**Hand-over after the visit to the print finisher**

They run a guillotine and lift the cut paper off it by hand. They want a paper stack unloader: it takes each cut stack beside the cutter and sets it down, layer by layer, on a pallet. Expect 100 machines a year.

**The work**
- Payload 300 kg. Sheets from 400 × 400 to 1,200 × 900 mm, stacks 40 to 150 mm high.
- The cutter's bed is 900 mm above the floor. One operator must be able to slide a stack across by hand.
- Pallets are 1,200 × 800 × 144 mm. Piles reach 1,500 mm above the floor.
- Layers must land square, with the bottom sheet unmarked.
- One layer a minute at any pile height, 200 layers a day, 250 days a year, with four years before the lift needs an overhaul.

**The place**
- Room for 3.3 m width, 2.1 m depth and 3.0 m height, moving parts included; supply leads and open doors don't count.
- The pallet truck comes in from the front and the right. Nothing may stand on the floor there in use.
- The floor is 200 mm concrete and may be drilled. Their forklift limits us to 1,700 kg.
- Paper dust is everywhere.

**Supplies and safety**
- 400 V three-phase, 4.8 kW connected load; air at 6 bar.
- Electrical equipment to EN 60204-1. The cutting line has its own fence, whose stop signal we must obey.
- A loaded machine must hold its load up when power fails, or when the lift motor loses its hold on it.

**Who builds it**
A general machine builder: cutting, folding, welding, machining, painting and electrical assembly in house. Outside suppliers offer castings, forgings, extrusions, mouldings, gears, circuit boards and catalogue components.

# The design

## Getting paper onto a pile without lifting it

A loose stack can't be picked up from above, so something flat must carry it and then leave from underneath. I use a thin table that travels over the pile and withdraws while two side gauges hold the paper.

The table could withdraw backwards or sideways. Backwards, its 1.0 m depth adds to a machine already 1.8 m deep, and 2.8 m breaks the 2.1 m limit. It goes sideways, with a stroke of 1,450 mm.

A portal spanning the pile, with a column at each end, would be stiffer, but its right-hand column stands where the pallet truck enters. One column behind the pile carries everything on a cantilevered beam.

## What one column has to hold

The payload sits about 0.85 m in front of the lift rails: 2,943 N × 0.85 m = 2.5 kNm. With lift blocks 365 mm apart, that is 6.9 kN shared by two rails, before the machine's own weight. I use size 35 rails, 540 mm apart.

The column is a welded box: 12 mm front web, 10 mm sides and an 8 mm rear wall. Behind that wall the sides run on to form the electrical cabinet.

With the table out, the weight lies outside the base. The machine therefore works only on four bonded M16 anchors. I estimate 9 kN on the worst one, or 9,000 / 157 mm² = 57 MPa. Two outriggers steady the empty machine until it is anchored, then come off to free the floor.

The beam is a 180 × 180 × 12 mm square tube, because the table twists it. At full stroke the payload's 2.0 kNm lowers the table's front edge by up to 0.3 mm through twist between the flange and the load.

## A table that is thin, hollow and slippery

A solid 35 mm steel plate of this size weighs about 380 kg and has no air passages. I weld a 4 mm stainless skin, 25 mm ribs and a 6 mm floor into a box of the same thickness. Treated as a uniformly loaded cantilever with I ≈ 1.8 × 10⁶ mm⁴, it sags about 1 mm under 300 kg. With its carriage I estimate just under 2 mm at the worst corner.

Air lets the operator move the stack. Over 1,200 × 900 mm, 300 kg needs an average of only 27 mbar. Plain holes would vent wherever there is no paper, so 99 ball valves on a 91 mm grid open only under a stack. A side-channel blower on the beam feeds them.

The right part of the skin falls at 3° to a 4 mm tip, 27.5 mm below the flat top. The layer slides down it, then drops about 8 mm plus the running clearance onto the pile.

## Two gauges and a grip

Each gauge rides on top of the beam, on a pair of size 25 rails and a rack shared by both. An 80 × 160 mm aluminium profile reaches forward and carries an upright plate. A 32 mm air cylinder raises the plate 178 mm; it floats down by its own weight, following the slope and dropping off the tip.

A 20 mm cylinder on the left gauge presses the stack's edge onto bronze fingers: 314 mm² × 0.6 MPa = 188 N. Eight fingers support the edge; two lie fully under the pad. The cylinder stands 384 mm in front of the back stop, so the pad still bears beneath it on a 400 mm sheet.

## Forces against drives

**Lift.** Estimated masses are 475 kg for carriage and beams, 260 kg for the table, 140 kg for the gauges and 300 kg of paper, so 11.5 kN. An 11.5 Nm servo directly on a 10 mm lead gives 6.1 kN at 85 % efficiency. A 2:1 toothed belt raises that to 12.3 kN, and 120 mm/s takes 1,440 rpm. That is only 7% above the estimate, so I have the moving parts weighed before the motor is ordered: without paper they may reach 950 kg. The 40 mm screw hangs from three angular contact bearings, two carrying the load; its foot floats. Tension at the M30 thread is about 18 MPa.

**Table.** If the air film fails at a friction of 0.35, the paper drags with 1,030 N; with guide drag I allow 1,200 N. A 2.4 Nm servo, 20:1 gearbox and 30-tooth module 2 pinion give 1,490 N. At the drive's limit of 2,680 N the gearbox sees 80 Nm of its 100 Nm.

**Gauges.** The left one must hold the paper back with about 1,110 N and has 1,210 N. At its 2,180 N limit the reducer carries 43.6 Nm of its 44 Nm, but only with 7% lost in the gears; without losses it is 46.8 Nm. The gauge drives' limit therefore has to come down from 1.8 to 1.6 times the rated torque.

## When the motor lets go

A ball screw runs backwards. The load turns it with about 16.5 Nm, so a 25 Nm spring brake sits on the screw itself, beyond the belt. An encoder there shows a parted belt. A bronze safety nut follows the ball nut. Every brake closes without power.

Stop buttons, two contact edges and the fence's signal reach a safety relay. It dumps the air and ramps the drives down before the contactors and brakes drop. A light grid under the table blocks descent onto an obstacle, and the last 130 mm run at 10 mm/s.

## Made a hundred times a year

That volume doesn't repay moulds or dies. Plate is cut and welded, sheet is folded and bar is sawn. Welding distorts, so rail and block seats are machined afterwards. The gauge rails' seat is two lengths, one for each clamping of the beam. Gauge arms are lengths of stock profile. Pinions are hobbed and hardened.

Rails, screw, servos, gearboxes, cylinders, valves, blower and controls are bought. One small board of our own switches the brakes.

## Leads that follow four servo axes

A harness hangs in loops beside the column to a terminal box on the beam. Two drag chains in a top tray serve the gauges. A third lies on its side in a pan under the beam and takes the air hose and leads to the table.

## Putting it together and reaching it later

The welded column is levelled and anchored first, then receives its rails, screw and lift drive. The beam follows with its rails and racks, then the table, gauge carriages, upper tray, hood, arms, controls and cabinet door.

Four screws release the hood. Jack screws tension the belt. The table pinion's mesh is set from the front through 11 mm holes around M8 screws. The cabinet opens by a rear door.

## Against the brief

- **100 a year:** met, without dedicated dies or moulds.
- **Payload 300 kg:** met by the table's drive, 1,490 N against 1,200 N. The lift and the left gauge pass by under a tenth on estimates: the moving parts have to be weighed and the paper's friction measured first. Table sag to be tested.
- **Sheets from 400 × 400 to 1,200 × 900 mm:** met. Gauges close to 356 mm, the table is 1,352 mm wide, and 1,027 mm lies in front of its back stop.
- **Stack height 40 to 150 mm:** met. Raised plates clear 164 mm; the pad closes to 26 mm over the lowered fingers.
- **Bed at 900 mm:** met; the table top travels from 187 to 1,727 mm.
- **Pallet of 144 mm and pile to 1,500 mm:** met. At the end switches the table's floor stands at 162 and 1,682 mm.
- **Sliding by hand:** missed on paper for the widest stacks, otherwise to be tested. The slope has no valves, so part of a wide stack lies beyond the air film. At 1,200 mm at least 373 mm does, dragging with about 320 N at a friction of 0.35: too much for one operator all day. The slope needs air and valves too, as far out as its depth allows; the remaining push and the blower's flow have to be worked out, the latter within its present 1.1 kW, as the connected load has no room for a larger one.
- **Square, unmarked layers:** to be tested.
- **One layer a minute:** about 45 s at the lowest pile by adding travel times; to be tested.
- **Four years:** met by calculation for the ball screw; rails, bearings and belt are to be tested. (38 / 11.5)³ gives 36 million turns; at 143 turns a cycle that is 250,000 full-load cycles, or five years. The screw has no bellows, so dust is a risk to test.
- **Space of 3.3 × 2.1 × 3.0 m:** met, at 2.94 × 1.83 × 2.58 m with every axis at its ends.
- **Mass up to 1,700 kg:** met, at an estimated 1,440 kg.
- **Free floor:** met once the outriggers are off. The price is complete dependence on the anchors: bond and concrete must be worked out. Each machine is tested with a quarter more than its payload at both ends of the table's travel, the outriggers just clear of the floor to catch it, before they come off.
- **400 V and air at 6 bar:** met if the supply has a neutral, which the 230 V drives and the 24 V supply need; the buyer has to confirm it.
- **4.8 kW:** missed with every motor at its rating at once. Lift 1.8 kW, table 0.75 kW, gauges 0.8 kW, blower 1.1 kW and the 24 V supply 0.24 kW total 4.69 kW. A 2.2 kW lift motor would make that 5.09 kW, and the lift needs only about 1.6 kW. But motors are rated by shaft power, and the 0.11 kW left can't cover their losses. The input has to be worked out, and the controller must keep motors from running together where it passes 4.8 kW; the buyer must be asked whether a draw limited in this way will do. The draw in use is to be tested.
- **EN 60204-1:** to be tested.
- **Fence signal:** met, through a socket to the safety relay.
- **Load held:** met by calculation at a standstill, 25 Nm against 16.5 Nm; both lift brakes are tested at every start. Catching a moving load after the belt parts is to be tested.

The model that follows doesn't yet have air on the slope or the gauge drives' lower torque limit, and the anchorage and the electrical input are still to be worked out. Please hold its release for all four.

design.py (build123d, millimetres) builds the pieces and their assembly, and ends with product, the parts list, where each made piece names the folder of its shop programs. Its other words: bodies: what moves as one, the first standing still; joins: how the copies of a body hold; joints: a tree, each at 0 in the pose drawn; stops: copies that meet at the end of a range; couples: gears, screws, belts and cables; cables: drawn only; order: each copy with the way it comes from, and how far; show: about six seconds of the product at work; stands: false if it is held, hung or bolted down; mounted: what a wall, door or bench holds; carries: the load of its use; yearly: how many are made in a year; spec: the ratings, loads, sizes and flows of such a product; drives: what moves each axis; tools: tool points with their payload. Part 1 of 6:

FILE: design.py
"""Paper stack unloader: a column lifts a beam, on which an air table and two side gauges travel."""
import math

from build123d import *
from build123d.topology import topo_explore_connected_faces


# x = 0 is the column's middle, y = 0 the face of the lift rails, z = 0 the floor.
UP, DOWN, FRONT, BACK, RIGHT, LEFT = (0, 0, 1), (0, 0, -1), (0, -1, 0), (0, 1, 0), (1, 0, 0), (-1, 0, 0)
ACROSS = {UP: RIGHT, DOWN: RIGHT, FRONT: RIGHT, BACK: LEFT, RIGHT: BACK, LEFT: FRONT}
SIDES = (-1, 1)
OUTWARD, HAND = {-1: LEFT, 1: RIGHT}, {-1: "left", 1: "right"}
LOW = (Align.CENTER, Align.CENTER, Align.MIN)


def row(first, pitch, count):
    return [first + k * pitch for k in range(count)]


def centred(pitch, count, middle=0):
    return row(middle - pitch * (count - 1) / 2, pitch, count)


def grid(xs, ys):
    return [(x, y) for x in xs for y in ys]


def pair(apart, middle=0):
    return centred(apart, 2, middle)


def circle(d, angles=(45, 135, 225, 315)):
    return [(d / 2 * math.cos(math.radians(a)), d / 2 * math.sin(math.radians(a))) for a in angles]


# Metric screws
PITCH = {3: 0.5, 4: 0.7, 5: 0.8, 6: 1, 8: 1.25, 10: 1.5, 12: 1.75, 16: 2}
TAP_DRILL = {3: 2.5, 4: 3.3, 5: 4.2, 6: 5, 8: 6.8, 10: 8.5, 12: 10.2, 16: 14}
CLEARANCE = {3: 3.4, 4: 4.5, 5: 5.5, 6: 6.6, 8: 9, 10: 11, 12: 13.5, 16: 17.5}
CAP_HEAD = {3: 5.5, 4: 7, 5: 8.5, 6: 10, 8: 13, 10: 16, 12: 18}
BUTTON_HEAD = {3: 5.7, 4: 7.6, 5: 9.5, 6: 10.5, 8: 14}
HEX_KEY = {3: 2.5, 4: 3, 5: 4, 6: 5, 8: 6, 10: 8, 12: 10}
HEX_HEAD = {8: (13, 5.3), 12: (18, 7.5)}
LARGE_PORT, SMALL_PORT = 26, 14  # holes for cable bushes
FIXTURE_HOLE = 8.5  # holds a plate down while its seats are milled
EDGE_BREAK, BEND_RELIEF = 0.3, 5  # pieces too large for the tumbler have their cut edges brushed back by hand, but for the short ones in the reliefs of bends

# Profile rails: width, height, waist, hole pitch, hole, counterbore, its depth
RAIL = {35: (34, 29, 25, 80, 9, 14, 12), 25: (23, 22, 16.6, 60, 7, 11, 9), 20: (20, 17.5, 14.6, 60, 6, 9.5, 8.5)}
# Their blocks: height over the rail's seat, gap, width, length, steel length, holes along, holes across, thread, its depth
BLOCK = {35: (55, 7.5, 70, 112, 80, 50, 50, 8, 13), 25: (40, 5.5, 48, 84, 58, 35, 35, 6, 8), 20: (30, 4.6, 44, 56, 30, 0, 32, 5, 6)}

# Base
BASE_W, BASE_FRONT, BASE_BACK, BASE_T, BASE_Z = 870, -55, 445, 25, 55
FOOT_X, FOOT_W, FOOT_T, FOOT_SEAT = 386, 86, 10, 3
STUD_Y, TOE_Y, LEG_BOLT_Y = (95, 400), -785, (-12, 290)
# It works on four bonded M16 floor anchors; 300 kg on the table pull the worst with 9 kN. The outriggers steady it until it is anchored, then come off for the pallet.
ANCHORS, ANCHOR_TOP, PACKER = grid(pair(632), (-25, 410)), 80, 50
LEG, LEG_T, LEG_X, LEG_FRONT, LEG_BACK = 80, 10, 342, -825, 325
LEG_NOTCH_Y, LEG_NOTCH = 200, 45  # the filter's bowl drops 50 into this when it is unscrewed
POST_X, POST_Y, POST_W, POST_T, POST_H, POST_FOOT = 193, -42, 60, 8, 108, 85
POST_SCREWS, POST_CAP_T, POST_CAP_L, POST_BUFFER, POST_RIB_T = grid(pair(32), [66]), 12, 36, 7, 12
POST_TOP, LARGE_BUFFER, SMALL_BUFFER = BASE_Z + POST_H + POST_CAP_T, 30, 20
LIFT_BUFFER_D, LIFT_BUFFER_H = 40, 30  # one gives 6 under the loaded beam; no steel meets within 8

# Column
COLUMN_W, COLUMN_TOP, COLUMN_BACK, SIDE_T = 580, 2150, 440, 10
COLUMN_H, INNER_W = COLUMN_TOP - BASE_Z, COLUMN_W - 2 * SIDE_T
WEB_Y, WEB_T, NOTCH_W = 65, 12, 280
WALL_Y, WALL_T = 256, 8  # rear wall of the box section, and the cabinet's mounting face
DECK_Z, DECK_T, DECK_HOLE = 1920, 20, (120, 330)
DECK_PORT, DECK_LANES = 70, list(zip((13, 7, 5, 5), grid((14, -14), (-14, 14))))  # cables of the lift motor, its encoder, the screw's brake and its encoder
ROOF_T, DOOR_T = 4, 2.5
DOOR_SCREW_Z = centred(390, 6, BASE_Z + COLUMN_H / 2)
HINGE_Z, HINGE_H, HINGE_T, HINGE_PIN, HINGE_SCREWS = row(200, 540, 4), 30, 6, 6, (28, 46)  # screws from the pin
HINGE_X, HINGE_Y = COLUMN_W / 2 + HINGE_T, COLUMN_BACK + DOOR_T + HINGE_T
NAME_PLATE, NAME_PLATE_X, NAME_PLATE_Z = (90, 36, 1), -140, 92
SPARE_HOLES = grid((300, 390), [1285])
CAM_RAIL, CAM_RAIL_Y, CAM_RAIL_SCREW_Z = 20, 82, (180, 650, 1110, 1580, 2080)
CAM_W, CAM_H, CAM_T, CAM_SCREWS = 26, 50, 12, 26
FILTER_X, FILTER_Y, FILTER_Z, FILTER_SCREWS = -342, 250, 283, grid(pair(104), [35])
DUMP_Y, DUMP_Z, DUMP_SCREWS, DUMP_PORT_Z = 375, FILTER_Z + 36, grid([0], pair(84)), 450

# Lift
LIFT_DOWN, LIFT_UP, OVERRUN = -485, 1055, 10  # each switch trips this far before the buffer
LIFT_RAIL_X, LIFT_RAIL_Z, LIFT_RAIL_L, LIFT_RAIL_HOLES = 270, 1105, 2080, 26
LIFT_SEAT_Y, RAIL_BAR_W = RAIL[35][1], 40
LIFT_HOLE_Z = centred(RAIL[35][3], LIFT_RAIL_HOLES, LIFT_RAIL_Z)
LIFT_BLOCK_Z, LIFT_SWITCH_Y, LIFT_SWITCH_Z = (660, 1025), CAM_RAIL_Y - (CAM_RAIL + CAM_T) / 2, (705, 935)
CAM_Z = [z + end + s * (CAM_H / 2 - OVERRUN) for z, end, s in zip(LIFT_SWITCH_Z, (LIFT_DOWN, LIFT_UP), SIDES)]
SCREW_D, SCREW_LEAD, SCREW_Y, SCREW_FOOT, SCREW_HEAD = 40, 10, 17, 127, 1915
NUT_D, NUT_L, NUT_FLANGE, NUT_FLANGE_T = 63, 79, 93, 14  # DIN 69051 nut 40 x 10
NUT_HOLES = circle(78, (15, 45, 135, 165, 195, 225, 315, 345))
FOOT_HOUSING_D, FOOT_HOUSING_H, FOOT_HOUSING_SINK, FOOT_HOLES = 120, 75, 35, circle(92)
JOURNAL, FOOT_BEARING_D, FOOT_BEARING_W, FOOT_BEARING_SEAT, FOOT_BORE = 25, 52, 15, 22, 44  # bearing 6205
HEAD_W, HEAD_FRONT, HEAD_BACK, HEAD_T = NOTCH_W - 3, -57, 218, 25  # from the screw's axis
HEAD_Z, HEAD_BOLTS = DECK_Z + HEAD_T, grid(pair(100), (85, 140, 195))
HOUSING_D, HOUSING_PILOT, HOUSING_FLOOR, HOUSING_HOLES = 112, 80, 8, circle(96)
HOUSING_BORE, HOUSING_SEAT = 52, HOUSING_PILOT + 0.6
THRUST_BORE, THRUST_D, THRUST_W, THRUST_ROWS = 30, 62, 15, 3  # a matched set of 30TAC62: two in tandem carry the beam, the third is set against them
THRUST_H, CAP_GAP = THRUST_ROWS * THRUST_W, 0.2  # the cap bears on the outer rings, not on the housing
THRUST_Z, HOUSING_TOP = row(0, THRUST_W, THRUST_ROWS), THRUST_H - CAP_GAP
HOUSING_FLANGE = SCREW_HEAD + HOUSING_TOP - HEAD_Z
BEARING_CAP_T, SPACER_D, SPACER_H, LOCK_NUT_H, PULLEY_SEAT = 8, 42, 10, 18, THRUST_H + 30
BELT_PITCH, BELT_W, BELT_TEETH, SMALL_TEETH, LARGE_TEETH, BELT_CENTRES = 8, 30, 70, 22, 44, 145.3  # HTD 8M
PULLEY_HUB, PULLEY_FACE, PULLEY_KEY_L, SCREW_KEY_Z, MOTOR_KEY_Z = 12, 34, 32, PULLEY_SEAT + 23, -35
BELT_Z = SCREW_HEAD + PULLEY_SEAT + PULLEY_HUB + PULLEY_FACE / 2
PILLAR_D, PILLAR_H, PILLARS = 30, 100, grid(pair(170), pair(100))
MOTOR_PLATE_W, MOTOR_PLATE_L, MOTOR_PLATE_T = 210, 140, 15
LIFT_MOTOR_Y, LIFT_MOTOR_Z = SCREW_Y + BELT_CENTRES, HEAD_Z + PILLAR_H + MOTOR_PLATE_T
# Servo motors by flange: length, flange thickness, spigot, bolt circle, screw, shaft, shaft length, height of the plugs
SERVO = {130: (290, 14, 110, 145, 8, 22, 58, 220), 80: (175, 10, 70, 90, 5, 19, 35, 140), 60: (150, 8, 50, 70, 4, 14, 30, 95)}
MOTOR_SEAT = SERVO[130][2] + 0.4
# The loaded beam turns the screw with 16.5 Nm. A 25 Nm spring brake on the screw itself holds it if the belt parts
BRAKE_D, BRAKE_H, BRAKE_HUB_L, BRAKE_SCREWS, BRAKE_PILLARS = 116, 58, 38, circle(104, (90, 210, 330)), grid(pair(170), pair(60))
BRAKE_Z, PULLEY_TOP = LIFT_MOTOR_Z - SCREW_HEAD, PULLEY_SEAT + PULLEY_HUB + PULLEY_FACE  # from the screw's shoulder
BRAKE_PLATE_L, BRAKE_PLATE_BORE, BRAKE_SPACER_D, BRAKE_KEY_Z = 114, 44, 35, BRAKE_Z + BRAKE_HUB_L / 2
ENCODER_D, ENCODER_H, ENCODER_BORE, ENCODER_HUB, ENCODER_HUB_L, ENCODER_SCREWS = 58, 30, 12, 24, 40, grid(pair(70), [0])
JACK_X, END_WASHER_T = pair(120), 4

# Hood
HOOD_W, HOOD_FRONT, HOOD_BACK, HOOD_BOTTOM, HOOD_TOP, HOOD_T = 300, -45, 250, 1886, 2427, 1.5
HOOD_D, HOOD_STEP, HOOD_SEAM = HOOD_BACK - HOOD_FRONT, COLUMN_TOP + 1, 10
WING_W, HOOD_SCREWS = 480, grid(pair(436), (1912, 2108))
VENT_COLUMNS, VENT_ROWS, VENT_PITCH, VENT_L, VENT_W = 12, 12, 21, 19, 7

# Carriage and beams
CARRIAGE_W, CARRIAGE_BOTTOM, CARRIAGE_TOP, CARRIAGE_T, CARRIAGE_LAND = 660, 620, 1085, 18, 1  # thickness between the seats milled in both faces
CARRIAGE_Y = LIFT_SEAT_Y - BLOCK[35][0]
SADDLE_W, SADDLE_Z, FOOT_RELIEF = 330, 820, (110, 15)  # the cut-outs that pass the hood and the foot housing
CARRIAGE_FIXTURE = grid(pair(240), [631]) + grid(pair(370), [1000])
CARRIAGE_RIB_X, CARRIAGE_RIB_Z, CARRIAGE_RIB_L, CARRIAGE_RIB_H, CARRIAGE_RIB_T = 217, 705, 360, 70, 15
LIFT_BLOCK_HOLES = [(s * LIFT_RAIL_X + x, z + dz) for s in SIDES for z in LIFT_BLOCK_Z for x, dz in grid(pair(BLOCK[35][6]), pair(BLOCK[35][5]))]
BRACKET_W, BRACKET_Z, BRACKET_H, BRACKET_BOLTS, BRACKET_BUFFERS = 160, 760, 75, grid(pair(124), (774, 800)), grid(pair(120), [20])
SWITCH_PLATE_T, SWITCH_PLATE_SCREW_Z, SWITCH_L, SWITCH_GAP = 4, (760, 895), 60, 2
BEAM_L, BEAM, BEAM_WALL, BEAM_R, BEAM_Z, END_CAP_T = 2850, 180, 12, 20, 694, 8
TUBE_L, BEAM_TOP = BEAM_L - 2 * END_CAP_T, BEAM_Z + BEAM
FLANGE_W, FLANGE_LIP, FLANGE_T, FLANGE_FIXTURE = 630, 50, 17, [grid(pair(526), [z]) for z in (658, 910)]
BEAM_BACK = CARRIAGE_Y - CARRIAGE_T - FLANGE_T
BEAM_FRONT, BEAM_Y = BEAM_BACK - BEAM, BEAM_BACK - BEAM / 2
BEAM_BOLTS, BEAM_DOWELS = grid((-285, -195, 195, 285), [902]) + grid(centred(86, 4), [668]), grid(pair(480), [902])
DOWEL, DOWEL_SLIP = 10, 10.05
PORT_X, PORT_Z = (480, 520, 560), 762  # the cables of the left gauge and the table cross inside the beam
BEAM_PORTS = [(s * x, PORT_Z) for s in SIDES for x in PORT_X]
UPPER_T, UPPER_BOTTOM, UPPER_TOP, UPPER_FRONT = 5, 785, 1227, -147
UPPER_SCREWS = grid([s * x for s in SIDES for x in row(360, 340, 4)], (805, 840))
TRAY_W, TRAY_H, TRAY_T, TRAY_SCREWS = 77, 24, 1.5, grid(centred(306, 10), [-136])
TRAY_SLOT = 8  # each screw has 1.5 of room either way along the beam
CHAIN_W, CHAIN_H, CHAIN_LINK, CHAIN_Y, CHAIN_FIXED, CHAIN_LOWER, CHAIN_END = 50, 28, 45, -100, 200, {-1: 15, 1: 16}, 343
CHAIN_HITCH, CHAIN_BOSS = 313, 8  # the screws of the moving end bracket, and its thickness
CHAIN_SCREWS = [(s * (CHAIN_FIXED - 12), y) for s in SIDES for y in pair(30, CHAIN_Y)]
BEAM_BOX_X, BEAM_BOX_Z, BEAM_BOX = 590, 1010, (300, 160, 90)
BEAM_BOX_SCREWS = grid(pair(BEAM_BOX[0] + 20), pair(120))
SHELF_X, SHELF_W, SHELF_L, SHELF_T, SHELF_SCREWS = -1150, 240, 260, 8, grid(pair(180), (742, 768))
BLOWER_Y, BLOWER_SCREWS = 90, grid(pair(200), pair(90, 40))
PAN_LEFT, PAN_RIGHT, PAN_FRONT, PAN_Z, PAN_T, PAN_H = -680, 925, -290, 636, 3, 104  # carries the table's chain over the whole stroke
PAN_SCREWS, PAN_SLOT_X, PAN_SENSOR = grid((-650, -350, 350, 650, 895), [728]), -520, (520, -270)
LOOP_H, LOOP_R, LOOP_Y, LOOP_FIXED, LOOP_LINKS = 40, 86, -97, 65, (9, 8)  # that chain lies on its side: links of its rear and front run
LOOP_BEND = LOOP_FIXED + LOOP_LINKS[0] * CHAIN_LINK
LOOP_END = LOOP_BEND - LOOP_LINKS[1] * CHAIN_LINK
LOOP_FEET, LOOP_HITCH = grid(pair(20, LOOP_FIXED - 6), [LOOP_Y - 31]), grid([LOOP_END - 18], pair(30, PAN_Z + CHAIN_W / 2))
TAB_X, TAB_Y, TAB_W, TAB_H, ZED_X, ZED_Z, ZED_W, ZED_H, ZED_OUT, SENSOR_BRACKET_T = -1362, -228, 85, 40, 1335, 768, 62, 76, 44, 3
TAB_SCREWS, ZED_SCREWS = grid(pair(56), [45]), grid(pair(36), [-12])
SENSOR, SENSOR_SCREWS, SENSOR_RISE, SENSOR_PLUG = (62, 22, 24), pair(48), 12, 43

# Racks and pinions, module 2
MODULE, BACKLASH, RACK_SINK = 2, 0.12, 7
TOOTH = math.pi * MODULE
# Pinions by teeth: bore, hub, its length, face, key width, key length, keyway depth in the hub, gap to the gearbox's face
PINION = {30: (20, 36, 13, 18, 6, 25, 2.8, 8), 20: (14, 28, 13, 22, 5, 25, 2.3, 7)}
TABLE_TEETH, GAUGE_TEETH, GEAR_RATIO = 30, 20, 20

# Table axis
TABLE_LEFTWARD, TABLE_RIGHTWARD = -760, 690
PAD_T = 14
PAD_Y = BEAM_FRONT - PAD_T
TABLE_RAIL_X, TABLE_RAIL_Z, TABLE_RAIL_L, TABLE_RAIL_HOLES = -53, (714, 834), 2390, 40
TABLE_HOLE_X = centred(RAIL[25][3], TABLE_RAIL_HOLES, TABLE_RAIL_X)
LOWER_PAD, UPPER_PAD = (-16, 19), (-16, 44)  # edges, from the rail's middle
TABLE_RACK, TABLE_RACK_X, TABLE_RACK_Z, TABLE_RACK_TEETH, RACK_HOLE_Y = 20, -1127, 859, 275, 8
TABLE_RACK_HOLES = row(12, 100, 18)
DOG_W, DOG_L, DOG_T, END_DOG_L = 16, 36, 4, 28  # the pinion's hub passes over the right end's dog
TABLE_BLOCK_X = (-422, -95, 386)
TABLE_BLOCK_HOLES = [(x + dx, z + dz) for x, z in grid(TABLE_BLOCK_X, TABLE_RAIL_Z) for dx, dz in grid(pair(BLOCK[25][5]), pair(BLOCK[25][6]))]
STOP_X, STOP_Z, STOP_W, STOP_L, STOP_H, STOP_SCREWS, STOP_SINK = 200, 774, 25, 60, 40, pair(38), 20
STOP_AXIS = STOP_H - LARGE_BUFFER / 2
STOP_AT = [STOP_X + TABLE_LEFTWARD - STOP_W - LARGE_BUFFER, STOP_X + TABLE_RIGHTWARD + STOP_W + LARGE_BUFFER]
SLIDE_Y, SLIDE_T, SLIDE_LEFT, SLIDE_BOTTOM, SLIDE_TOP = PAD_Y - BLOCK[25][0], 33, -697, 628, 877
SLIDE_LAND, SLIDE_LAND_W, SLIDE_FIXTURE = 2, 56, grid(row(-640, 300, 5), [STOP_Z])  # the blocks' seats are milled in its back after welding
SLIDE_BACK = SLIDE_Y + SLIDE_LAND
TABLE_DRIVE_X, TABLE_DRIVE_Z = -200, TABLE_RACK_Z + TABLE_RACK - MODULE + MODULE * TABLE_TEETH / 2
DRIVE_PLATE_T, DRIVE_PLATE_SCREWS, GEARBOX_SCREWS, TABLE_SWITCH = 10, grid(pair(100), (-88, -56)), grid(pair(58), (-20, 34)), (-57, -23)
DRIVE_HOLES, DRIVE_HOLE_D = [(TABLE_DRIVE_X + x, TABLE_DRIVE_Z + z) for x, z in DRIVE_PLATE_SCREWS], 11  # oversize: the mesh is set from the front
TABLE_SWITCH_X = TABLE_DRIVE_X + TABLE_SWITCH[0]
SLIDE_RELIEF = (TABLE_SWITCH_X - 15, TABLE_DRIVE_X + 50)
GEARBOX_SPIGOT, GEARBOX_IN = 45, (95, 22, 39)  # and the middle of its motor flange, from the output's face

# Air table
TABLE_Z, TABLE_LEFT, TABLE_RIGHT, TABLE_FRONT, CUTTER_BED = 672, -717, 635, -1365, 900
TABLE_BACK, FASCIA_T, FASCIA_H = SLIDE_Y - SLIDE_T, 12, 100
TABLE_D = TABLE_BACK - TABLE_FRONT - FASCIA_T
SKIN_T, RIB_H, FLOOR_T, RIB_W, RIM_W, WEDGE_T = 4, 25, 6, 12, 25, 10
RIB_Z = TABLE_Z - SKIN_T - RIB_H
SLOPE_X, SLOPE, FLOOR_RIGHT, WEDGE_L = 110, 3, 580, 420
WEDGE_Y, FLOOR_SEAM, PLUG_L, PLUG_W = centred(172, 5, -TABLE_D / 2), pair(6, SLOPE_X - RIM_W / 2), 30, 8
FALL = math.tan(math.radians(SLOPE))
VALVE_PITCH, VALVE_D = 91, 12
VALVE_X, VALVE_Y = row(-672, VALVE_PITCH, 9), row(-1277, VALVE_PITCH, 11)
RIB_X = [x + VALVE_PITCH / 2 for x in VALVE_X[:-1]]
INLET_X, INLET_Z, INLET_THREAD, HOSE_BORE, ELBOW_L = VALVE_X[-2], RIB_Z + RIB_H / 2, 26, 25, 50  # hose, elbow and 80 open valves pass 65 m3/h at 140 mbar
HOSE_Y = LOOP_Y - 2 * LOOP_R
BOARD_T, BOARD_H, BOARD_Z = 10, 99, (TABLE_Z + 0.5, TABLE_Z + 101)
FRONT_EDGE_L, SIDE_EDGE_L, FRONT_CARRIER_H, SIDE_CARRIER_H = 1344, 1020, 15, 8
FRONT_EDGE_SCREWS, SIDE_EDGE_SCREWS = centred(320, 5), centred(320, 4)
COVER_Y, COVER_Z, COVER_H, COVER_T, COVER_W = -378, 873, 180, 1.5, 1346
TABLE_MIDDLE = (TABLE_LEFT + TABLE_RIGHT) / 2
COVER_SCREW_X, COVER_SCREW_Z, STAY_W, STAY_T, STAY_SCREWS = pair(1010, TABLE_MIDDLE), (908, 1034), 50, 6, pair(28)
PILE_SENSOR_X, PILE_SENSOR_Y, PILE_PORT_X = 312, -356, 242
GRID_X, GRID_Z, GRID_L, GRID_H, GRID_D, GRID_SCREWS, MIRROR_H = -65, 626, 1280, 15, 30, grid(centred(600, 3), [-2]), 5  # light grid under the table

# Gauge axes
SEAT_W, SEAT_T, SEAT_Y = 140, 14, -157
SEAT_Z = BEAM_TOP + SEAT_T
GAUGE_RAIL_Y, GAUGE_RAIL_L, GAUGE_RAIL_HOLES = (-210, -104), 2820, 46
GAUGE_HOLE_X = centred(RAIL[25][3], GAUGE_RAIL_HOLES)
GAUGE_RACK, GAUGE_RACK_Y, GAUGE_RACK_TEETH, RISER_H = 24, -130, 450, 12
GAUGE_RACK_L, GAUGE_RACK_HOLES = GAUGE_RACK_TEETH * TOOTH, centred(120, 24)
GAUGE_DRIVE_Y = GAUGE_RACK_Y - GAUGE_RACK + MODULE - MODULE * GAUGE_TEETH / 2
GAUGE_X, TRUCK_X, TRUCK_W, TRUCK_FRONT, TRUCK_BACK, TRUCK_TOP = 303, 345, 240, -251, -78, 1211
TRUCK_T, TRUCK_LAND, TRUCK_SIDE_T, LID_T = 15, 1, 8, 5  # the blocks' seats are milled under the floor after welding
TRUCK_FLOOR_T, TRUCK_FIXTURE = TRUCK_T - TRUCK_LAND, [(0, -220)] + grid(pair(50), [-100])
TRUCK_Z = SEAT_Z + BLOCK[25][0]
TRUCK_FLOOR = TRUCK_Z + TRUCK_FLOOR_T
TRUCK_BLOCKS = grid(pair(TRUCK_W - BLOCK[25][3]), GAUGE_RAIL_Y)
TRUCK_HOLES = [(x + dx, y + dy) for x, y in TRUCK_BLOCKS for dx, dy in grid(pair(BLOCK[25][5]), pair(BLOCK[25][6]))]
REDUCER_L, REDUCER_SPIGOT, REDUCER_SCREWS, GAUGE_SWITCH_X = 88, 50, grid(pair(76), pair(44)), 64
END_BUFFER_Z, EAR_W, TRUCK_BUFFER = 938, 80, (-160, 975)
GAUGE_OUT = TUBE_L / 2 - SMALL_BUFFER - TRUCK_X - TRUCK_W / 2
GAUGE_IN = GAUGE_OUT + 2 * TRUCK_X - TRUCK_W - 2 * LARGE_BUFFER
GAUGE_DOG_L, GAUGE_DOG_T, GAUGE_DOG_SCREWS = 40, 8, pair(22)
GAUGE_DOG_X = [s * (TRUCK_X + GAUGE_OUT + GAUGE_DOG_L / 2 - OVERRUN) + GAUGE_SWITCH_X for s in SIDES]
GAUGE_DOG_HOLES = [(x + dx, GAUGE_DRIVE_Y) for x, dx in grid(GAUGE_DOG_X, GAUGE_DOG_SCREWS)]
JUNCTION_W, JUNCTION_D, JUNCTION_H, JUNCTION_OFF, JUNCTION_T, JUNCTION_COVER_T = 105, 98, 172, -28, 3, 1.5
JUNCTION_Y, JUNCTION_Z, JUNCTION_PORT_Y = TRUCK_FRONT + 1 + JUNCTION_D, TRUCK_TOP + LID_T, GAUGE_DRIVE_Y - 8
JUNCTION_FEET, JUNCTION_TOP_SCREWS, VALVE_SCREWS = [(-32, -68), (2, -68)], grid(pair(70), [16]), [(-22, 28), (-22, 112)]
LID_SCREWS = {-1: (-100, 100), 1: (10, 100)}

# Gauge arms. u is measured outward from an arm's middle.
ARM_W, ARM_H, ARM_L, ARM_Z, SLOT_PITCH, SLOT_LIP = 80, 160, 843, 1138, 40, 4.5  # profile 80 x 160, slot 8
ARM_FLANGE_W, ARM_FLANGE_T, ARM_BOLTS = 150, 20, grid(pair(122), centred(55, 3))
ARM_ROOT, ARM_TOP, ARM_FACE = TRUCK_FRONT - ARM_FLANGE_T, ARM_Z + ARM_H / 2, ARM_W / 2
ARM_TIP, END_PLATE_T, CORE_THREAD, CORE_SINK = ARM_ROOT - ARM_L, 6, 24, 9
ARM_CORES, TIP_CORES = grid(pair(SLOT_PITCH), centred(SLOT_PITCH, 4)), grid(pair(SLOT_PITCH), pair(3 * SLOT_PITCH))
SLOT_Z = centred(SLOT_PITCH, 4, ARM_Z)
DUCT_W, DUCT_H, DUCT_T, DUCT_FRONT, DUCT_SCREW_Y, DUCT_PORT_Z = 66, 35.5, 1.5, -812, (-330, -690), ARM_TOP + 19

# Gauge plates
PLATE_STROKE, PLATE_Y, PLATE_BACK, PLATE_L, PLATE_H, PLATE_T, SOLE_T = 220, -772, -384, {-1: 776, 1: 746}, {-1: 236, 1: 245}, 12, 3
PLATE_SINK = 42  # a lowered plate is vented: by its own weight it follows the slope down 27.5, then drops off its tip to the pile
PLATE_LIFT = PLATE_STROKE - PLATE_SINK
BAR_Y, BAR_W, BAR_T, BAR_Z, BAR_TOP = pair(464, PLATE_Y), 30, 40, 760, 1298
GUIDE_W, GUIDE_T, GUIDE_SINK, GUIDE_SCREWS = 90, 12, 5.2, grid(pair(66), SLOT_Z[::3])
GUIDE_Z = (1120, 1190)  # two blocks of 16 kN on each rail bear 1100 Nm; the gauge's peak force asks 500
GUIDE_HOLES = [(y, z - ARM_Z) for y, z in grid(pair(BLOCK[20][6]), GUIDE_Z)]
BAR_U = ARM_FACE + GUIDE_T + BLOCK[20][0]
PLATE_U, SHIELD_U = BAR_U - PLATE_T, BAR_U + BAR_T
PLATE_Z = {-1: TABLE_Z + 1, 1: TABLE_Z - (GAUGE_X + PLATE_U - SLOPE_X) * FALL + SOLE_T}
SHOE_Z = {-1: TABLE_Z, 1: TABLE_Z - (GAUGE_X + BAR_U - SLOPE_X) * FALL}
NOSE = {32: 26, 20: 22}  # the cylinders' nose threads, by bore
PLATE_RAIL_Z, PLATE_RAIL_L, PLATE_RAIL_HOLES = 1101, 380, 7
PLATE_HOLE_Z = centred(RAIL[20][3], PLATE_RAIL_HOLES, PLATE_RAIL_Z)
SHIELD_SCREW_Z = (787, 867, 1025, 1185)
SHIELD_T, SHIELD_RETURN, SHIELD_HAT = 2, 26, 20
SHIELD = {-1: (-1080, -915, -687, -430, 1239), 1: (-1095, -915, -625, -392, BAR_TOP)}  # front, hat's front, hat's back, back, top
TOP_BAR_W, TOP_BAR_T, TOP_BAR_Z, TOP_BAR_SINK, TOP_BAR_Y = 50, 25, 1264, 12, (-1035, -410)
PLATE_CYLINDER_L, CYLINDER_U, MOUNT_W, MOUNT_T, MOUNT_SCREWS = 290, 100, 60, 12, grid(pair(SLOT_PITCH), pair(34))
ROD_BLOCK_W, ROD_BLOCK_T, ROD_BLOCK_H, ROD_BLOCK_Z, ROD_BLOCK_SCREWS = 56, 36, 30, 850, pair(36, PLATE_Y)
PLATE_ROD_TIP = ROD_BLOCK_Z - PLATE_SINK - 4 - ARM_TOP - MOUNT_T
SHOE_L, SHOE_H, SHOE_T, SHOE_SCREWS, SHOE_SCREW_H = 66, 24, 10, pair(40), 17
SHOE_Y = {-1: row(-1052, 169, 4), 1: (-1092, -422)}

# Gripper, between the left arm and its plate
GRIP_STROKE, GRIP_U, GRIP_Y, GRIP_ROD_Y, GRIP_BLOCK_Z, GRIP_BLOCK_H, GRIP_BLOCK_T = 200, 57, -722, 54, 1110, 30, 35
GRIP_CYLINDER_L, GRIP_SCREWS = 268, pair(52)
PRESSER_L, PRESSER_W, PRESSER_H, PRESSER_Z, PRESSER_U, RUBBER_T = 220, 25, 25, 862, 54, 3  # closes to 26 over the sunken fingers; the thinnest ream is 40
GUIDE_ROD_D, GUIDE_ROD_L, GUIDE_ROD_SINK, GUIDE_BUSH_D, GRIP_ROD_TIP = 10, 460, 10, 14, PRESSER_Z + 5 - GRIP_BLOCK_Z - GRIP_BLOCK_H
FINGER_W, FINGER_L, FINGER_T, FINGER_BEVEL, FINGER_SCREWS = 44, 48, 3, 10, pair(24)
FINGER_Y = [y + VALVE_PITCH / 2 for y in VALVE_Y[2:-1]]  # all along the plate, between the rows of valves
FINGER_Z, FINGER_TIP = TABLE_Z, 0.25  # the tip is as thin as the air film under a ream

# Control box
BOX_X, BOX_Z, BOX_W, BOX_H, BOX_D, BOX_T, PANEL_T = -308, 1367, 318, 314, 75, 2, 3
BOX_Y = ARM_TIP - END_PLATE_T - 2
PANEL_Y = BOX_Y - BOX_D - PANEL_T
LUG, LUG_T = 24, 4
PANEL_SCREWS = grid(pair(BOX_W - 2 * BOX_T - LUG), pair(190)) + grid([0], pair(BOX_H - 2 * BOX_T - LUG))
WINDOW_W, WINDOW_H, WINDOW_Y = 214, 128, 37
SCREEN_STUDS = grid(pair(240), pair(110, WINDOW_Y))
BUTTON_X, BUTTON_Y, BUTTON_HOLE = centred(53, 5), -108, 22.5  # IEC 60947-5-1 holes
BOX_ARM_W, BOX_ARM_T, BOX_ARM_L, BOX_ARM_H = 76, 8, 100, 200
BOX_FEET, BOX_SCREWS, BOX_PORT_Z, STRIP_Z = grid(pair(SLOT_PITCH), (48, 86)), grid(pair(50), (1262, 1400)), 1280, pair(70, 1352)

# Cabinet in the column's rear. Units: x, z, width, height, depth
DRIVES = {"Lift drive": [(150, 1500, 95, 250, 165)], "Table drive": [(30, 1500, 60, 180, 160)], "Gauge drive": [(x, 1500, 50, 180, 140) for x in (-70, -160)],
          "Braking resistor": [(230, 1775, 50, 200, 30)]}
DIN_Z, DIN_L, DIN_SCREWS = (1150, 880, 620), 460, centred(215, 3)
DIN_UNITS = {"Controller": [(-110, DIN_Z[0], 170, 100, 80)], "Safety relay": [(45, DIN_Z[0], 45, 100, 115)], "Power supply": [(130, DIN_Z[0], 63, 125, 115)],
             "Circuit breaker": [(150, DIN_Z[1], 54, 85, 75)], "Contactor": [(x, DIN_Z[1], 45, 80, 90) for x in (60, -40)], "Blower starter": [(-140, DIN_Z[1], 45, 110, 95)],
             "Terminal row": [(100, DIN_Z[2], 170, 60, 48)]}
ISOLATOR_Y, ISOLATOR_Z, ISOLATOR_SCREWS = 370, 1020, grid(pair(48), pair(48))
STATION_Y, STATION_Z, STATION, STATION_BASE, STATION_H, STATION_WALL, STATION_SCREWS = 360, {-1: 1100, 1: 1400}, 68, 27, 53, 2.5, grid(pair(40), pair(54))
GUARD_SOCKET = (340, 900)
GLANDS = [(310, 1200), (370, 1200), (310, 1110), (370, 300)]  # to the beam: motors; encoders and controls; blower, stop circuit and earth. Mains
MAINS_D, EARTH, EARTH_WASHER = 13, (170, 500), 0.7
COVER_EARTH, BEAM_EARTH = (210, 420), (800, 762)
FAN_Z, FAN_SCREWS, GRILLE_Z, MAT_FRAME, MAT_T = 380, grid(pair(105), pair(105)), (380, 1760), 125, 10
RELAY_BOARD_X, RELAY_BOARD_Z, RELAY_BOARD, RELAY_BOARD_HOLES, STANDOFF_H = -110, 1770, (190, 80), grid((-90, 3, 90), pair(70)), 10  # the middle posts stand between two terminals
SUPPLY_TERMINAL, BRAKE_TERMINALS = 76, row(-72, 30, 5)  # lift motor, table, both gauges, ball screw


# Features that many pieces share

def at(x, y, z, way=UP, turn=0):
    """A place whose z axis points the given way."""
    return Location(Plane((x, y, z), x_dir=ACROSS[way], z_dir=way)) * Rot(0, 0, turn)


def on(z, points, less=(0, 0)):
    return [Pos(x - less[0], y - less[1], z) for x, y in points]


def slab(x0, x1, y0, y1, z0, z1, mode=Mode.ADD):
    with Locations(((x0 + x1) / 2, (y0 + y1) / 2, (z0 + z1) / 2)):
        Box(abs(x1 - x0), abs(y1 - y0), abs(z1 - z0), mode=mode)


def boss(d, z0, z1, places=(Pos(),), mode=Mode.ADD):
    with Locations(*[place * Pos(0, 0, z0) for place in places]):
        Cylinder(d / 2, z1 - z0, align=LOW, mode=mode)


def drill(d, places, depth=None):
    with Locations(*places):
        Hole(d / 2, depth)


def tap(m, places, depth=None):
    """A thread right through, or blind with its tap drill three pitches deeper."""
    drill(m, places, depth)
    if depth:
        drill(TAP_DRILL[m], places, depth + 3 * PITCH[m])


def clear(m, places, depth=None):
    drill(CLEARANCE[m], places, depth)


def counterbore(m, places, sink):
    with Locations(*places):
        CounterBoreHole(CLEARANCE[m] / 2, (CAP_HEAD[m] + 1) / 2, sink)


def countersink(m, places):
    with Locations(*places):
        CounterSinkHole(CLEARANCE[m] / 2, 1.12 * m, counter_sink_angle=90)


def seat(d, places):
    """A bore with a lead-in chamfer."""
    with Locations(*places):
        CounterSinkHole(d / 2, d / 2 + 0.5, counter_sink_angle=90)


def outline(points, plane=Plane.XY, radius=0):
    with BuildSketch(plane) as sketch:
        with BuildLine():
            Polyline(*points, close=True)
        make_face()
        if radius:
            fillet(sketch.vertices(), radius)
    return sketch.sketch


def turned(points):
    """Half a section, as radius and height."""
    return outline(points, Plane.XZ)


def slots(points, length, width, plane=Plane.XY, angle=0):
    with BuildSketch(plane) as sketch:
        with Locations(*points):
            SlotOverall(length, width, rotation=angle)
    return sketch.sketch


def hexagon(flats, z=0):
    with BuildSketch(Plane.XY.offset(z)) as sketch:
        RegularPolygon(flats / 2, 6, major_radius=False)
    return sketch.sketch


def folded(points, t, plane, r=None):
    """The section of a sheet with square bends. The points follow one face; the metal lies to their left."""
    r = r or t
    face = [Vector(*p) for p in points]
    ways = [(b - a).normalized() for a, b in zip(face, face[1:])]
    lefts = [Vector(-w.Y, w.X) * t for w in ways]
    other = [face[0] + lefts[0], *(p + a + b for p, a, b in zip(face[1:], lefts, lefts[1:])), face[-1] + lefts[-1]]
    with BuildSketch(plane) as sketch:
        with BuildLine():
            Polyline(*face, *other[::-1], close=True)
        make_face()
        for k in range(1, len(face) - 1):
            inner, outer = (other[k], face[k]) if ways[k - 1].cross(ways[k]).Z > 0 else (face[k], other[k])
            fillet(sketch.vertices().sort_by_distance(inner)[0], r)
            fillet(sketch.vertices().sort_by_distance(outer)[0], r + t)
    return sketch.sketch


def tray(x0, x1, y0, y1, t, heights):
    """A sheet on z = 0 with flanges folded up at its -y, +x, +y and -x edges; a height of 0 leaves that edge plain."""
    corners = [Vector(x0, y0), Vector(x1, y0), Vector(x1, y1), Vector(x0, y1)]
    bend = [2 * t if h else 0 for h in heights]
    slab(x0 + bend[3], x1 - bend[1], y0 + bend[0], y1 - bend[2], 0, t)
    for k, h in enumerate(heights):
        if h:
            edge = corners[(k + 1) % 4] - corners[k]
            way = edge.normalized()
            plane = Plane(corners[k], x_dir=(-way.Y, way.X, 0), z_dir=way)
            ends = [bool(heights[k - 1]), bool(heights[(k + 1) % 4])]
            relief, gap = 2.5 * t, t + 0.3
            extrude(folded([(0, h), (0, 0), (3 * t, 0)], t, plane.offset(relief * ends[0])), edge.length - relief * sum(ends), dir=way)
            extrude(outline([(0, 3 * t), (t, 3 * t), (t, h), (0, h)], plane.offset(gap * ends[0])), edge.length - gap * sum(ends), dir=way)


def sheet_side(sheet, start):
    """The faces of one side of a sheet, through its bends."""
    side = [start]
    for face in side:
        for edge in face.outer_wire().edges():
            beyond = map(Face, topo_explore_connected_faces(edge, sheet.part))
            side += [other for other in beyond if other not in side and other.normal_at(edge @ 0.5).dot(face.normal_at(edge @ 0.5)) > 0.999]
    return side


def break_edges(sheet, size, *ways):
    """Chamfers a sheet's cut outline on both sides, and the slots and windows in the faces that look these ways. A size of 0 leaves the blank as it is cut."""
    if size:
        faces = sheet.faces().sort_by(SortBy.AREA, reverse=True)
        sides = sheet_side(sheet, faces[0])
        sides += sheet_side(sheet, next(face for face in faces if face not in sides))
        rims = [edge for face in sides for edge in face.outer_wire().edges() if edge.length > BEND_RELIEF]
        openings = [wire for face, way in grid(sides, ways) if face.normal_at().dot(Vector(way)) > 0.999 for wire in face.inner_wires() if len(wire.edges()) > 1]
        chamfer([edge for edge in rims if rims.count(edge) == 1] + [edge for wire in openings for edge in wire.edges()], size)


def break_seat_edges(plate, size):
    """The same for a plate with milled seats, before its holes."""
    if size:
        half = plate.part.bounding_box().size.Z / 2
        cut = plate.faces().filter_by(lambda face: face.bounding_box().size.Z > half)
        chamfer(cut.edges().filter_by(lambda edge: edge.bounding_box().size.Z < 0.01), size)


# Base and column

def make_base_plate(edge=EDGE_BREAK):
    with BuildPart() as plate:
        slab(-BASE_W / 2, BASE_W / 2, BASE_FRONT, BASE_BACK, 0, BASE_T)
        fillet(plate.edges().filter_by(Axis.Z), 10)
        tap(16, on(BASE_T, grid(pair(2 * FOOT_X), STUD_Y)))
        tap(12, on(BASE_T, grid(pair(2 * FOOT_X), LEG_BOLT_Y)))
        clear(16, on(BASE_T, ANCHORS))
        tap(8, on(BASE_T, FOOT_HOLES, (0, -SCREW_Y)) + on(BASE_T, POST_SCREWS, (-POST_X, -POST_Y)))
        if edge:  # the outline and the holes' mouths
            chamfer(plate.faces().filter_by(Plane.XY).edges(), edge)
    return plate.part


def make_foot_pad():
    with BuildPart() as pad:
        Box(FOOT_W, FOOT_W, FOOT_T, align=LOW)
        fillet(pad.edges().filter_by(Axis.Z), 6)
        drill(16.5, [Pos(0, 0, FOOT_T)], FOOT_SEAT)  # seat of the levelling screw
    return pad.part


def make_anchor_packer():
    with BuildPart() as packer:  # shimmed tight under the levelled base
        Box(PACKER, PACKER, BASE_Z - BASE_T, align=LOW)
        clear(16, [Pos()])
    return packer.part


def outrigger(side, edge):
    with BuildPart() as leg:
        section = [(side * x, z) for x, z in [(0, 0), (LEG, 0), (LEG, LEG_T), (LEG_T, LEG_T), (LEG_T, LEG), (0, LEG)]]
        extrude(outline(section, Plane.XZ.offset(-LEG_BACK)), LEG_BACK - LEG_FRONT, dir=FRONT)
        x = side * (FOOT_X - LEG_X)
        clear(12, on(LEG_T, grid([x], LEG_BOLT_Y)))
        clear(16, on(LEG_T, [(x, STUD_Y[0])]))
        tap(16, on(LEG_T, [(x, TOE_Y)]))
        if side < 0:
            slab(0, -LEG_T, LEG_NOTCH_Y, LEG_BACK, LEG - LEG_NOTCH, LEG, Mode.SUBTRACT)
        if edge:  # the sawn ends
            ends = leg.faces().filter_by(Plane.XZ).sort_by(Axis.Y)
            chamfer(ends[0].edges() + ends[-1].edges(), edge)
    return leg.part


def make_left_outrigger(edge=EDGE_BREAK):
    return outrigger(-1, edge)


def make_right_outrigger(edge=EDGE_BREAK):
    return outrigger(1, edge)


def make_stop_post():
    with BuildPart() as post:
        extrude(folded([(0, POST_H), (0, 0), (POST_FOOT, 0)], POST_T, Plane.YZ, 10), POST_W / 2, both=True)
        clear(8, on(POST_T, POST_SCREWS))
    return post.part


def make_stop_post_rib():
    with BuildPart() as rib:
        slab(POST_T, POST_CAP_L, POST_T, POST_H, 0, POST_RIB_T)
        chamfer(rib.edges().filter_by(Axis.Z).sort_by_distance((0, 0, 0))[0], 11)  # clears the bend
    return rib.part


def make_stop_post_cap():
    with BuildPart() as cap:
        slab(-POST_W / 2, POST_W / 2, POST_BUFFER - LIFT_BUFFER_D / 2, POST_CAP_L, 0, POST_CAP_T)
        tap(8, [Pos(0, POST_BUFFER, POST_CAP_T)])
    return cap.part


def make_column_web(edge=EDGE_BREAK):
    with BuildPart() as web:
        slab(-INNER_W / 2, INNER_W / 2, 0, COLUMN_H, 0, WEB_T)
        slab(-NOTCH_W / 2, NOTCH_W / 2, DECK_Z - BASE_Z, COLUMN_H, 0, WEB_T, Mode.SUBTRACT)  # for the lift drive
        slab(-42, 42, 0, FOOT_HOUSING_H + 8, 0, WEB_T, Mode.SUBTRACT)  # for the foot bearing
        tap(6, on(WEB_T, HOOD_SCREWS, (0, BASE_Z)))
        break_edges(web, edge)
    return web.part


def make_name_plate():
    with BuildPart() as plate:
        Box(*NAME_PLATE, align=LOW)
        fillet(plate.edges().filter_by(Axis.Z), 3)
    return plate.part


def column_side(side, edge):
    with BuildPart() as plate:
        slab(0, COLUMN_BACK - WEB_Y, 0, COLUMN_H, 0, SIDE_T)
        corner = (WEB_Y, BASE_Z)
        station = (WEB_Y - STATION_Y, BASE_Z - STATION_Z[side])
        tap(4, on(SIDE_T, STATION_SCREWS, station))
        drill(SMALL_PORT, on(SIDE_T, [(0, 0)], station))
        if side < 0:
            tap(5, [at(COLUMN_BACK - WEB_Y, z - BASE_Z, SIDE_T / 2, RIGHT) for z in DOOR_SCREW_Z], 12)
            tap(6, on(SIDE_T, grid([CAM_RAIL_Y], CAM_RAIL_SCREW_Z) + [(FILTER_Y + y, FILTER_Z + z) for y, z in FILTER_SCREWS], corner))
            tap(6, on(SIDE_T, [(DUMP_Y + y, DUMP_Z + z) for y, z in DUMP_SCREWS], corner))
            drill(SMALL_PORT, on(SIDE_T, [(DUMP_Y, DUMP_PORT_Z)], corner))
            tap(8, on(SIDE_T, SPARE_HOLES, corner))  # for a fence
        else:
            tap(5, on(SIDE_T, [(HINGE_Y - y, z - HINGE_H / 2) for y, z in grid(HINGE_SCREWS, HINGE_Z)], corner))
            tap(16, on(SIDE_T, [GUARD_SOCKET], corner))  # M16 x 1.5
            drill(32.5, on(SIDE_T, GLANDS, corner))
            drill(13, on(SIDE_T, [(ISOLATOR_Y, ISOLATOR_Z)], corner))
            clear(4, on(SIDE_T, [(ISOLATOR_Y + y, ISOLATOR_Z + z) for y, z in ISOLATOR_SCREWS], corner))
        break_edges(plate, edge)
    return plate.part


def make_left_column_side(edge=EDGE_BREAK):
    return column_side(-1, edge)


def make_right_column_side(edge=EDGE_BREAK):
    return column_side(1, edge)


def unit_screws(units):
    return [(x, z + dz) for x, z, w, h, d in units for dz in pair(h + 16)]


def make_column_wall():
    with BuildPart() as wall:
        slab(-INNER_W / 2, INNER_W / 2, 0, DECK_Z - DECK_T - BASE_Z, 0, WALL_T)
        tap(5, on(WALL_T, grid(DIN_SCREWS, DIN_Z) + unit_screws(sum(DRIVES.values(), [])), (0, BASE_Z)))
        tap(6, on(WALL_T, [EARTH], (0, BASE_Z)))
        tap(3, on(WALL_T, [(RELAY_BOARD_X - x, RELAY_BOARD_Z + z) for x, z in RELAY_BOARD_HOLES], (0, BASE_Z)))
    return wall.part


def make_column_deck():
    with BuildPart() as deck:
        slab(-INNER_W / 2, INNER_W / 2, WEB_T, COLUMN_BACK - WEB_Y, 0, DECK_T)
        tap(12, on(DECK_T, HEAD_BOLTS, (0, WEB_Y - SCREW_Y)))
        drill(DECK_PORT, on(DECK_T, [DECK_HOLE], (0, WEB_Y)))
    return deck.part


def make_column_roof():
    with BuildPart() as roof:
        slab(-INNER_W / 2, INNER_W / 2, WEB_T, COLUMN_BACK - WEB_Y, 0, ROOF_T)
        slab(-NOTCH_W / 2, NOTCH_W / 2, 0, HOOD_BACK - WEB_Y - 6, 0, ROOF_T, Mode.SUBTRACT)
    return roof.part


def make_rail_bar():
    with BuildPart() as bar:
        slab(0, COLUMN_H, -RAIL_BAR_W / 2, RAIL_BAR_W / 2, 0, WEB_Y - LIFT_SEAT_Y)
        tap(8, on(WEB_Y - LIFT_SEAT_Y, grid(LIFT_HOLE_Z, [0]), (BASE_Z, 0)), 17)
    return bar.part


def make_cabinet_cover(edge=EDGE_BREAK):
    with BuildPart() as cover:  # a door: hinged at the right and screwed shut at the left
        slab(-COLUMN_W / 2, COLUMN_W / 2, 8, COLUMN_H, 0, DOOR_T)
        fillet(cover.edges().filter_by(Axis.Z), 3)
        clear(5, on(DOOR_T, grid([(SIDE_T - COLUMN_W) / 2], DOOR_SCREW_Z) + [(HINGE_X - x, z + HINGE_H / 2) for x, z in grid(HINGE_SCREWS, HINGE_Z)], (0, BASE_Z)))
        drill(6, on(DOOR_T, [COVER_EARTH], (0, BASE_Z)))  # for a flush clinch stud
        for z in GRILLE_Z:
            clear(4, on(DOOR_T, FAN_SCREWS, (0, BASE_Z - z)))
        extrude(slots([(0, z - BASE_Z + dz) for z in GRILLE_Z for dz in centred(12, 8)], 90, 7), DOOR_T, mode=Mode.SUBTRACT)
        break_edges(cover, edge)
    return cover.part


def make_cam_rail():
    with BuildPart() as rail:
        slab(60, COLUMN_H - 12, -CAM_RAIL / 2, CAM_RAIL / 2, 0, CAM_RAIL)
        tap(5, on(CAM_RAIL, [(z + dz, 0) for z in CAM_Z for dz in pair(CAM_SCREWS)], (BASE_Z, 0)))
        clear(6, [at(z - BASE_Z, CAM_RAIL / 2, CAM_RAIL / 2, BACK) for z in CAM_RAIL_SCREW_Z])
    return rail.part


def make_limit_cam():
    with BuildPart() as cam:
        slab(-CAM_H / 2, CAM_H / 2, -CAM_RAIL / 2 + 1, CAM_W - CAM_RAIL / 2, 0, CAM_T)
        countersink(5, on(CAM_T, grid(pair(CAM_SCREWS), [0])))
    return cam.part


def vents(plane):
    """Slanted slots in a herringbone, from the hood's front and its step."""
    columns, rows = centred(VENT_PITCH + 1, VENT_COLUMNS, HOOD_D / 2), centred(VENT_PITCH, VENT_ROWS, (HOOD_TOP - HOOD_STEP) / 2)
    return slots([Location((y, z), 45 if (i + j) % 2 else -45) for i, y in enumerate(columns) for j, z in enumerate(rows)], VENT_L, VENT_W, plane)


def make_hood(edge=EDGE_BREAK):
    half, wing, step = HOOD_W / 2, WEB_Y - HOOD_FRONT - HOOD_T, HOOD_STEP - HOOD_BOTTOM
    with BuildPart() as hood:
        extrude(folded([(-WING_W / 2, wing), (-half, wing), (-half, 0), (half, 0), (half, wing), (WING_W / 2, wing)], HOOD_T, Plane.XY), step - 10, dir=UP)
        extrude(folded([(-half, wing - 4), (-half, 0), (half, 0), (half, wing - 4)], HOOD_T, Plane.XY), step, dir=UP)
        extrude(folded([(-half, HOOD_D), (-half, 0), (half, 0), (half, HOOD_SEAM)], HOOD_T, Plane.XY.offset(step)), HOOD_TOP - HOOD_STEP, dir=UP)
        extrude(vents(Plane(at(0, 0, step, RIGHT))), HOOD_W, dir=LEFT, mode=Mode.SUBTRACT)
        drill(7.5, [at(x, wing, z - HOOD_BOTTOM, FRONT) for x, z in HOOD_SCREWS], 5)
        break_edges(hood, edge, LEFT)
    return hood.part


def make_hood_side(edge=EDGE_BREAK):
    with BuildPart() as side:  # welded on, as the hood is too deep for the press brake
        slab(HOOD_SEAM, HOOD_D, 0, HOOD_TOP - HOOD_STEP, 0, HOOD_T)
        extrude(vents(Plane.XY), HOOD_T, mode=Mode.SUBTRACT)
        break_edges(side, edge, UP)
    return side.part


def make_hood_top(edge=EDGE_BREAK):
    with BuildPart() as top:
        extrude(folded([(HOOD_D, HOOD_STEP - HOOD_TOP), (HOOD_D, 0), (HOOD_T, 0)], HOOD_T, Plane.YZ), HOOD_W / 2 - HOOD_T, both=True)
        fillet(top.edges().filter_by(Axis.Z).group_by(Axis.Y)[0], 2)
        break_edges(top, edge)
    return top.part


# Lift drive

def make_foot_housing():
    r, race, bore, h, floor = FOOT_HOUSING_D / 2, FOOT_BEARING_D / 2, FOOT_BORE / 2, FOOT_HOUSING_H, FOOT_HOUSING_H - FOOT_BEARING_SEAT
    with BuildPart() as housing:  # seat 52 H7: the 6205 floats in it
        revolve(turned([(bore, 0), (r - 1, 0), (r, 1), (r, h - 2), (r - 2, h), (race + 1, h), (race, h - 1), (race, floor), (bore, floor)]), Axis.Z)
        counterbore(8, on(h, FOOT_HOLES), FOOT_HOUSING_SINK)
    return housing.part

def make_head_plate():
    with BuildPart() as plate:
        slab(-HEAD_W / 2, HEAD_W / 2, HEAD_FRONT, HEAD_BACK, 0, HEAD_T)
        fillet(plate.edges().filter_by(Axis.Z), 4)
        seat(HOUSING_SEAT, [Pos(0, 0, HEAD_T)])  # the housing is aligned to the nut before it is tightened
        tap(8, on(HEAD_T, HOUSING_HOLES))
        clear(12, on(HEAD_T, HEAD_BOLTS))
        tap(10, on(HEAD_T, PILLARS, (0, -BELT_CENTRES)) + on(HEAD_T, BRAKE_PILLARS))
    return plate.part


def make_bearing_housing():
    r, pilot, race, bore, top = HOUSING_D / 2, HOUSING_PILOT / 2, THRUST_D / 2, HOUSING_BORE / 2, HOUSING_TOP
    with BuildPart() as housing:  # seat 62 H7
        revolve(turned([(bore, -HOUSING_FLOOR), (pilot - 1, -HOUSING_FLOOR), (pilot, 1 - HOUSING_FLOOR), (pilot, top - HOUSING_FLANGE), (r, top - HOUSING_FLANGE),
                        (r, top - 1), (r - 1, top), (race + 1, top), (race, top - 1), (race, 0), (bore, 0)]), Axis.Z)
        clear(8, on(top, HOUSING_HOLES))
    return housing.part


def sleeve(outside, bore, length, edge=0.5):
    with BuildPart() as ring:
        Cylinder(outside / 2, length, align=LOW)
        Hole(bore / 2)
        chamfer(ring.edges().filter_by(GeomType.CIRCLE), edge)
    return ring.part


def make_bearing_cap():
    with BuildPart() as cap:
        add(sleeve(HOUSING_D, HOUSING_BORE, BEARING_CAP_T))
        clear(8, on(BEARING_CAP_T, HOUSING_HOLES))
    return cap.part


def make_bearing_spacer():
    return sleeve(SPACER_D, THRUST_BORE + 0.2, SPACER_H)


def make_motor_pillar():
    with BuildPart() as pillar:
        Cylinder(PILLAR_D / 2, PILLAR_H, align=LOW)
        chamfer(pillar.edges().filter_by(GeomType.CIRCLE), 1)
        clear(10, [Pos()])
    return pillar.part


def make_motor_plate():
    with BuildPart() as plate:
        Box(MOTOR_PLATE_W, MOTOR_PLATE_L, MOTOR_PLATE_T, align=LOW)
        fillet(plate.edges().filter_by(Axis.Z), 10)
        seat(MOTOR_SEAT, [Pos(0, 0, MOTOR_PLATE_T)])
        tap(8, on(MOTOR_PLATE_T, circle(SERVO[130][3])))
        extrude(slots(PILLARS, 18, 12, angle=90), MOTOR_PLATE_T, mode=Mode.SUBTRACT)  # to tighten the belt
    return plate.part


def make_brake_plate():
    with BuildPart() as plate:
        Box(MOTOR_PLATE_W, BRAKE_PLATE_L, MOTOR_PLATE_T, align=LOW)
        fillet(plate.edges().filter_by(Axis.Z), 10)
        Hole(BRAKE_PLATE_BORE / 2)
        tap(6, on(MOTOR_PLATE_T, BRAKE_SCREWS))
        drill(12.5, on(MOTOR_PLATE_T, BRAKE_PILLARS))  # the brake is centred on its hub before the bolts are tightened
        tap(8, [at(x, BRAKE_PLATE_L / 2, MOTOR_PLATE_T / 2, BACK) for x in JACK_X], 20)  # jack screws push the motor plate back and keep the belt tight
    return plate.part


def make_brake_spacer():
    return sleeve(BRAKE_SPACER_D, JOURNAL + 0.2, BRAKE_Z - PULLEY_TOP)


# Lift carriage and beams

def saddle(width, bottom, top, face=0):
    half, gap = width / 2, SADDLE_W / 2
    corners = [(-half, bottom), (half, bottom), (half, top), (gap, top), (gap, SADDLE_Z), (-gap, SADDLE_Z), (-gap, top), (-half, top)]
    return outline([(x, z - BEAM_Z) for x, z in corners], Plane.XY.offset(face), 10)


def notch(width, middle, top):
    """A cut-out in the lower edge of the carriage or the beam's flange."""
    left, right = pair(width, middle)
    return outline([(left, -BEAM), (right, -BEAM), (right, top - BEAM_Z), (left, top - BEAM_Z)], radius=10)


def post_notch():
    return notch(POST_W + 10, POST_X, POST_TOP + LIFT_BUFFER_H - LIFT_DOWN)


def make_carriage_plate(edge=EDGE_BREAK):
    back, front = -CARRIAGE_LAND, CARRIAGE_T + CARRIAGE_LAND
    with BuildPart() as plate:
        extrude(saddle(CARRIAGE_W, CARRIAGE_BOTTOM, CARRIAGE_TOP, back), front - back, dir=UP)
        for cut in post_notch(), notch(FOOT_RELIEF[0], 0, CARRIAGE_BOTTOM + FOOT_RELIEF[1]):
            extrude(cut, front, both=True, mode=Mode.SUBTRACT)
        for x0, x1 in pair(BRACKET_W + 10), *[(s * (LIFT_RAIL_X - BLOCK[35][2] / 2 - 2), s * CARRIAGE_W) for s in SIDES]:  # seats of the nut bracket and the blocks
            slab(x0, x1, CARRIAGE_BOTTOM - BEAM_Z, CARRIAGE_TOP - BEAM_Z, back, 0, Mode.SUBTRACT)
        slab(-CARRIAGE_W, CARRIAGE_W, -FLANGE_LIP - 1, BEAM + FLANGE_LIP + 1, CARRIAGE_T, front, Mode.SUBTRACT)  # seat of the beam's flange
        break_seat_edges(plate, edge)
        drill(FIXTURE_HOLE, on(front, CARRIAGE_FIXTURE, (0, BEAM_Z)))
        clear(8, on(CARRIAGE_T, LIFT_BLOCK_HOLES, (0, BEAM_Z)))
        clear(12, on(CARRIAGE_T, BRACKET_BOLTS, (0, BEAM_Z)))
        tap(12, on(CARRIAGE_T, BEAM_BOLTS, (0, BEAM_Z)))
        seat(DOWEL, on(CARRIAGE_T, BEAM_DOWELS, (0, BEAM_Z)))
        tap(6, [at(-CARRIAGE_W / 2, z - BEAM_Z, CARRIAGE_T / 2, LEFT) for z in SWITCH_PLATE_SCREW_Z], 15)
    return plate.part


def make_carriage_rib():
    with BuildPart() as rib:  # behind each ear of the carriage
        slab(0, CARRIAGE_RIB_L, -CARRIAGE_RIB_T / 2, CARRIAGE_RIB_T / 2, 0, CARRIAGE_RIB_H)
    return rib.part


def make_nut_bracket():
    half = SCREW_Y - CARRIAGE_Y
    with BuildPart() as bracket:
        Box(BRACKET_W, 2 * half, BRACKET_H, align=LOW)
        Hole(NUT_D / 2)
        chamfer(bracket.edges().filter_by(GeomType.CIRCLE).sort_by(Axis.Z)[0], 1)
        tap(8, [at(x, y, 0, DOWN) for x, y in NUT_HOLES], 19)
        tap(12, [at(x, -half, z - BRACKET_Z, FRONT) for x, z in BRACKET_BOLTS], 26)
        tap(8, on(BRACKET_H, BRACKET_BUFFERS), 14)
    return bracket.part


def make_switch_plate():
    y = CARRIAGE_Y - CARRIAGE_T / 2
    with BuildPart() as plate:
        slab(y - 10, CAM_RAIL_Y + 4, LIFT_SWITCH_Z[0] - 20 - BEAM_Z, LIFT_SWITCH_Z[1] + 20 - BEAM_Z, 0, SWITCH_PLATE_T)
        fillet(plate.edges().filter_by(Axis.Z), 6)
        clear(6, on(SWITCH_PLATE_T, grid([y], SWITCH_PLATE_SCREW_Z), (0, BEAM_Z)))
        tap(12, on(SWITCH_PLATE_T, grid([LIFT_SWITCH_Y], LIFT_SWITCH_Z), (0, BEAM_Z)))  # M12 x 1
    return plate.part
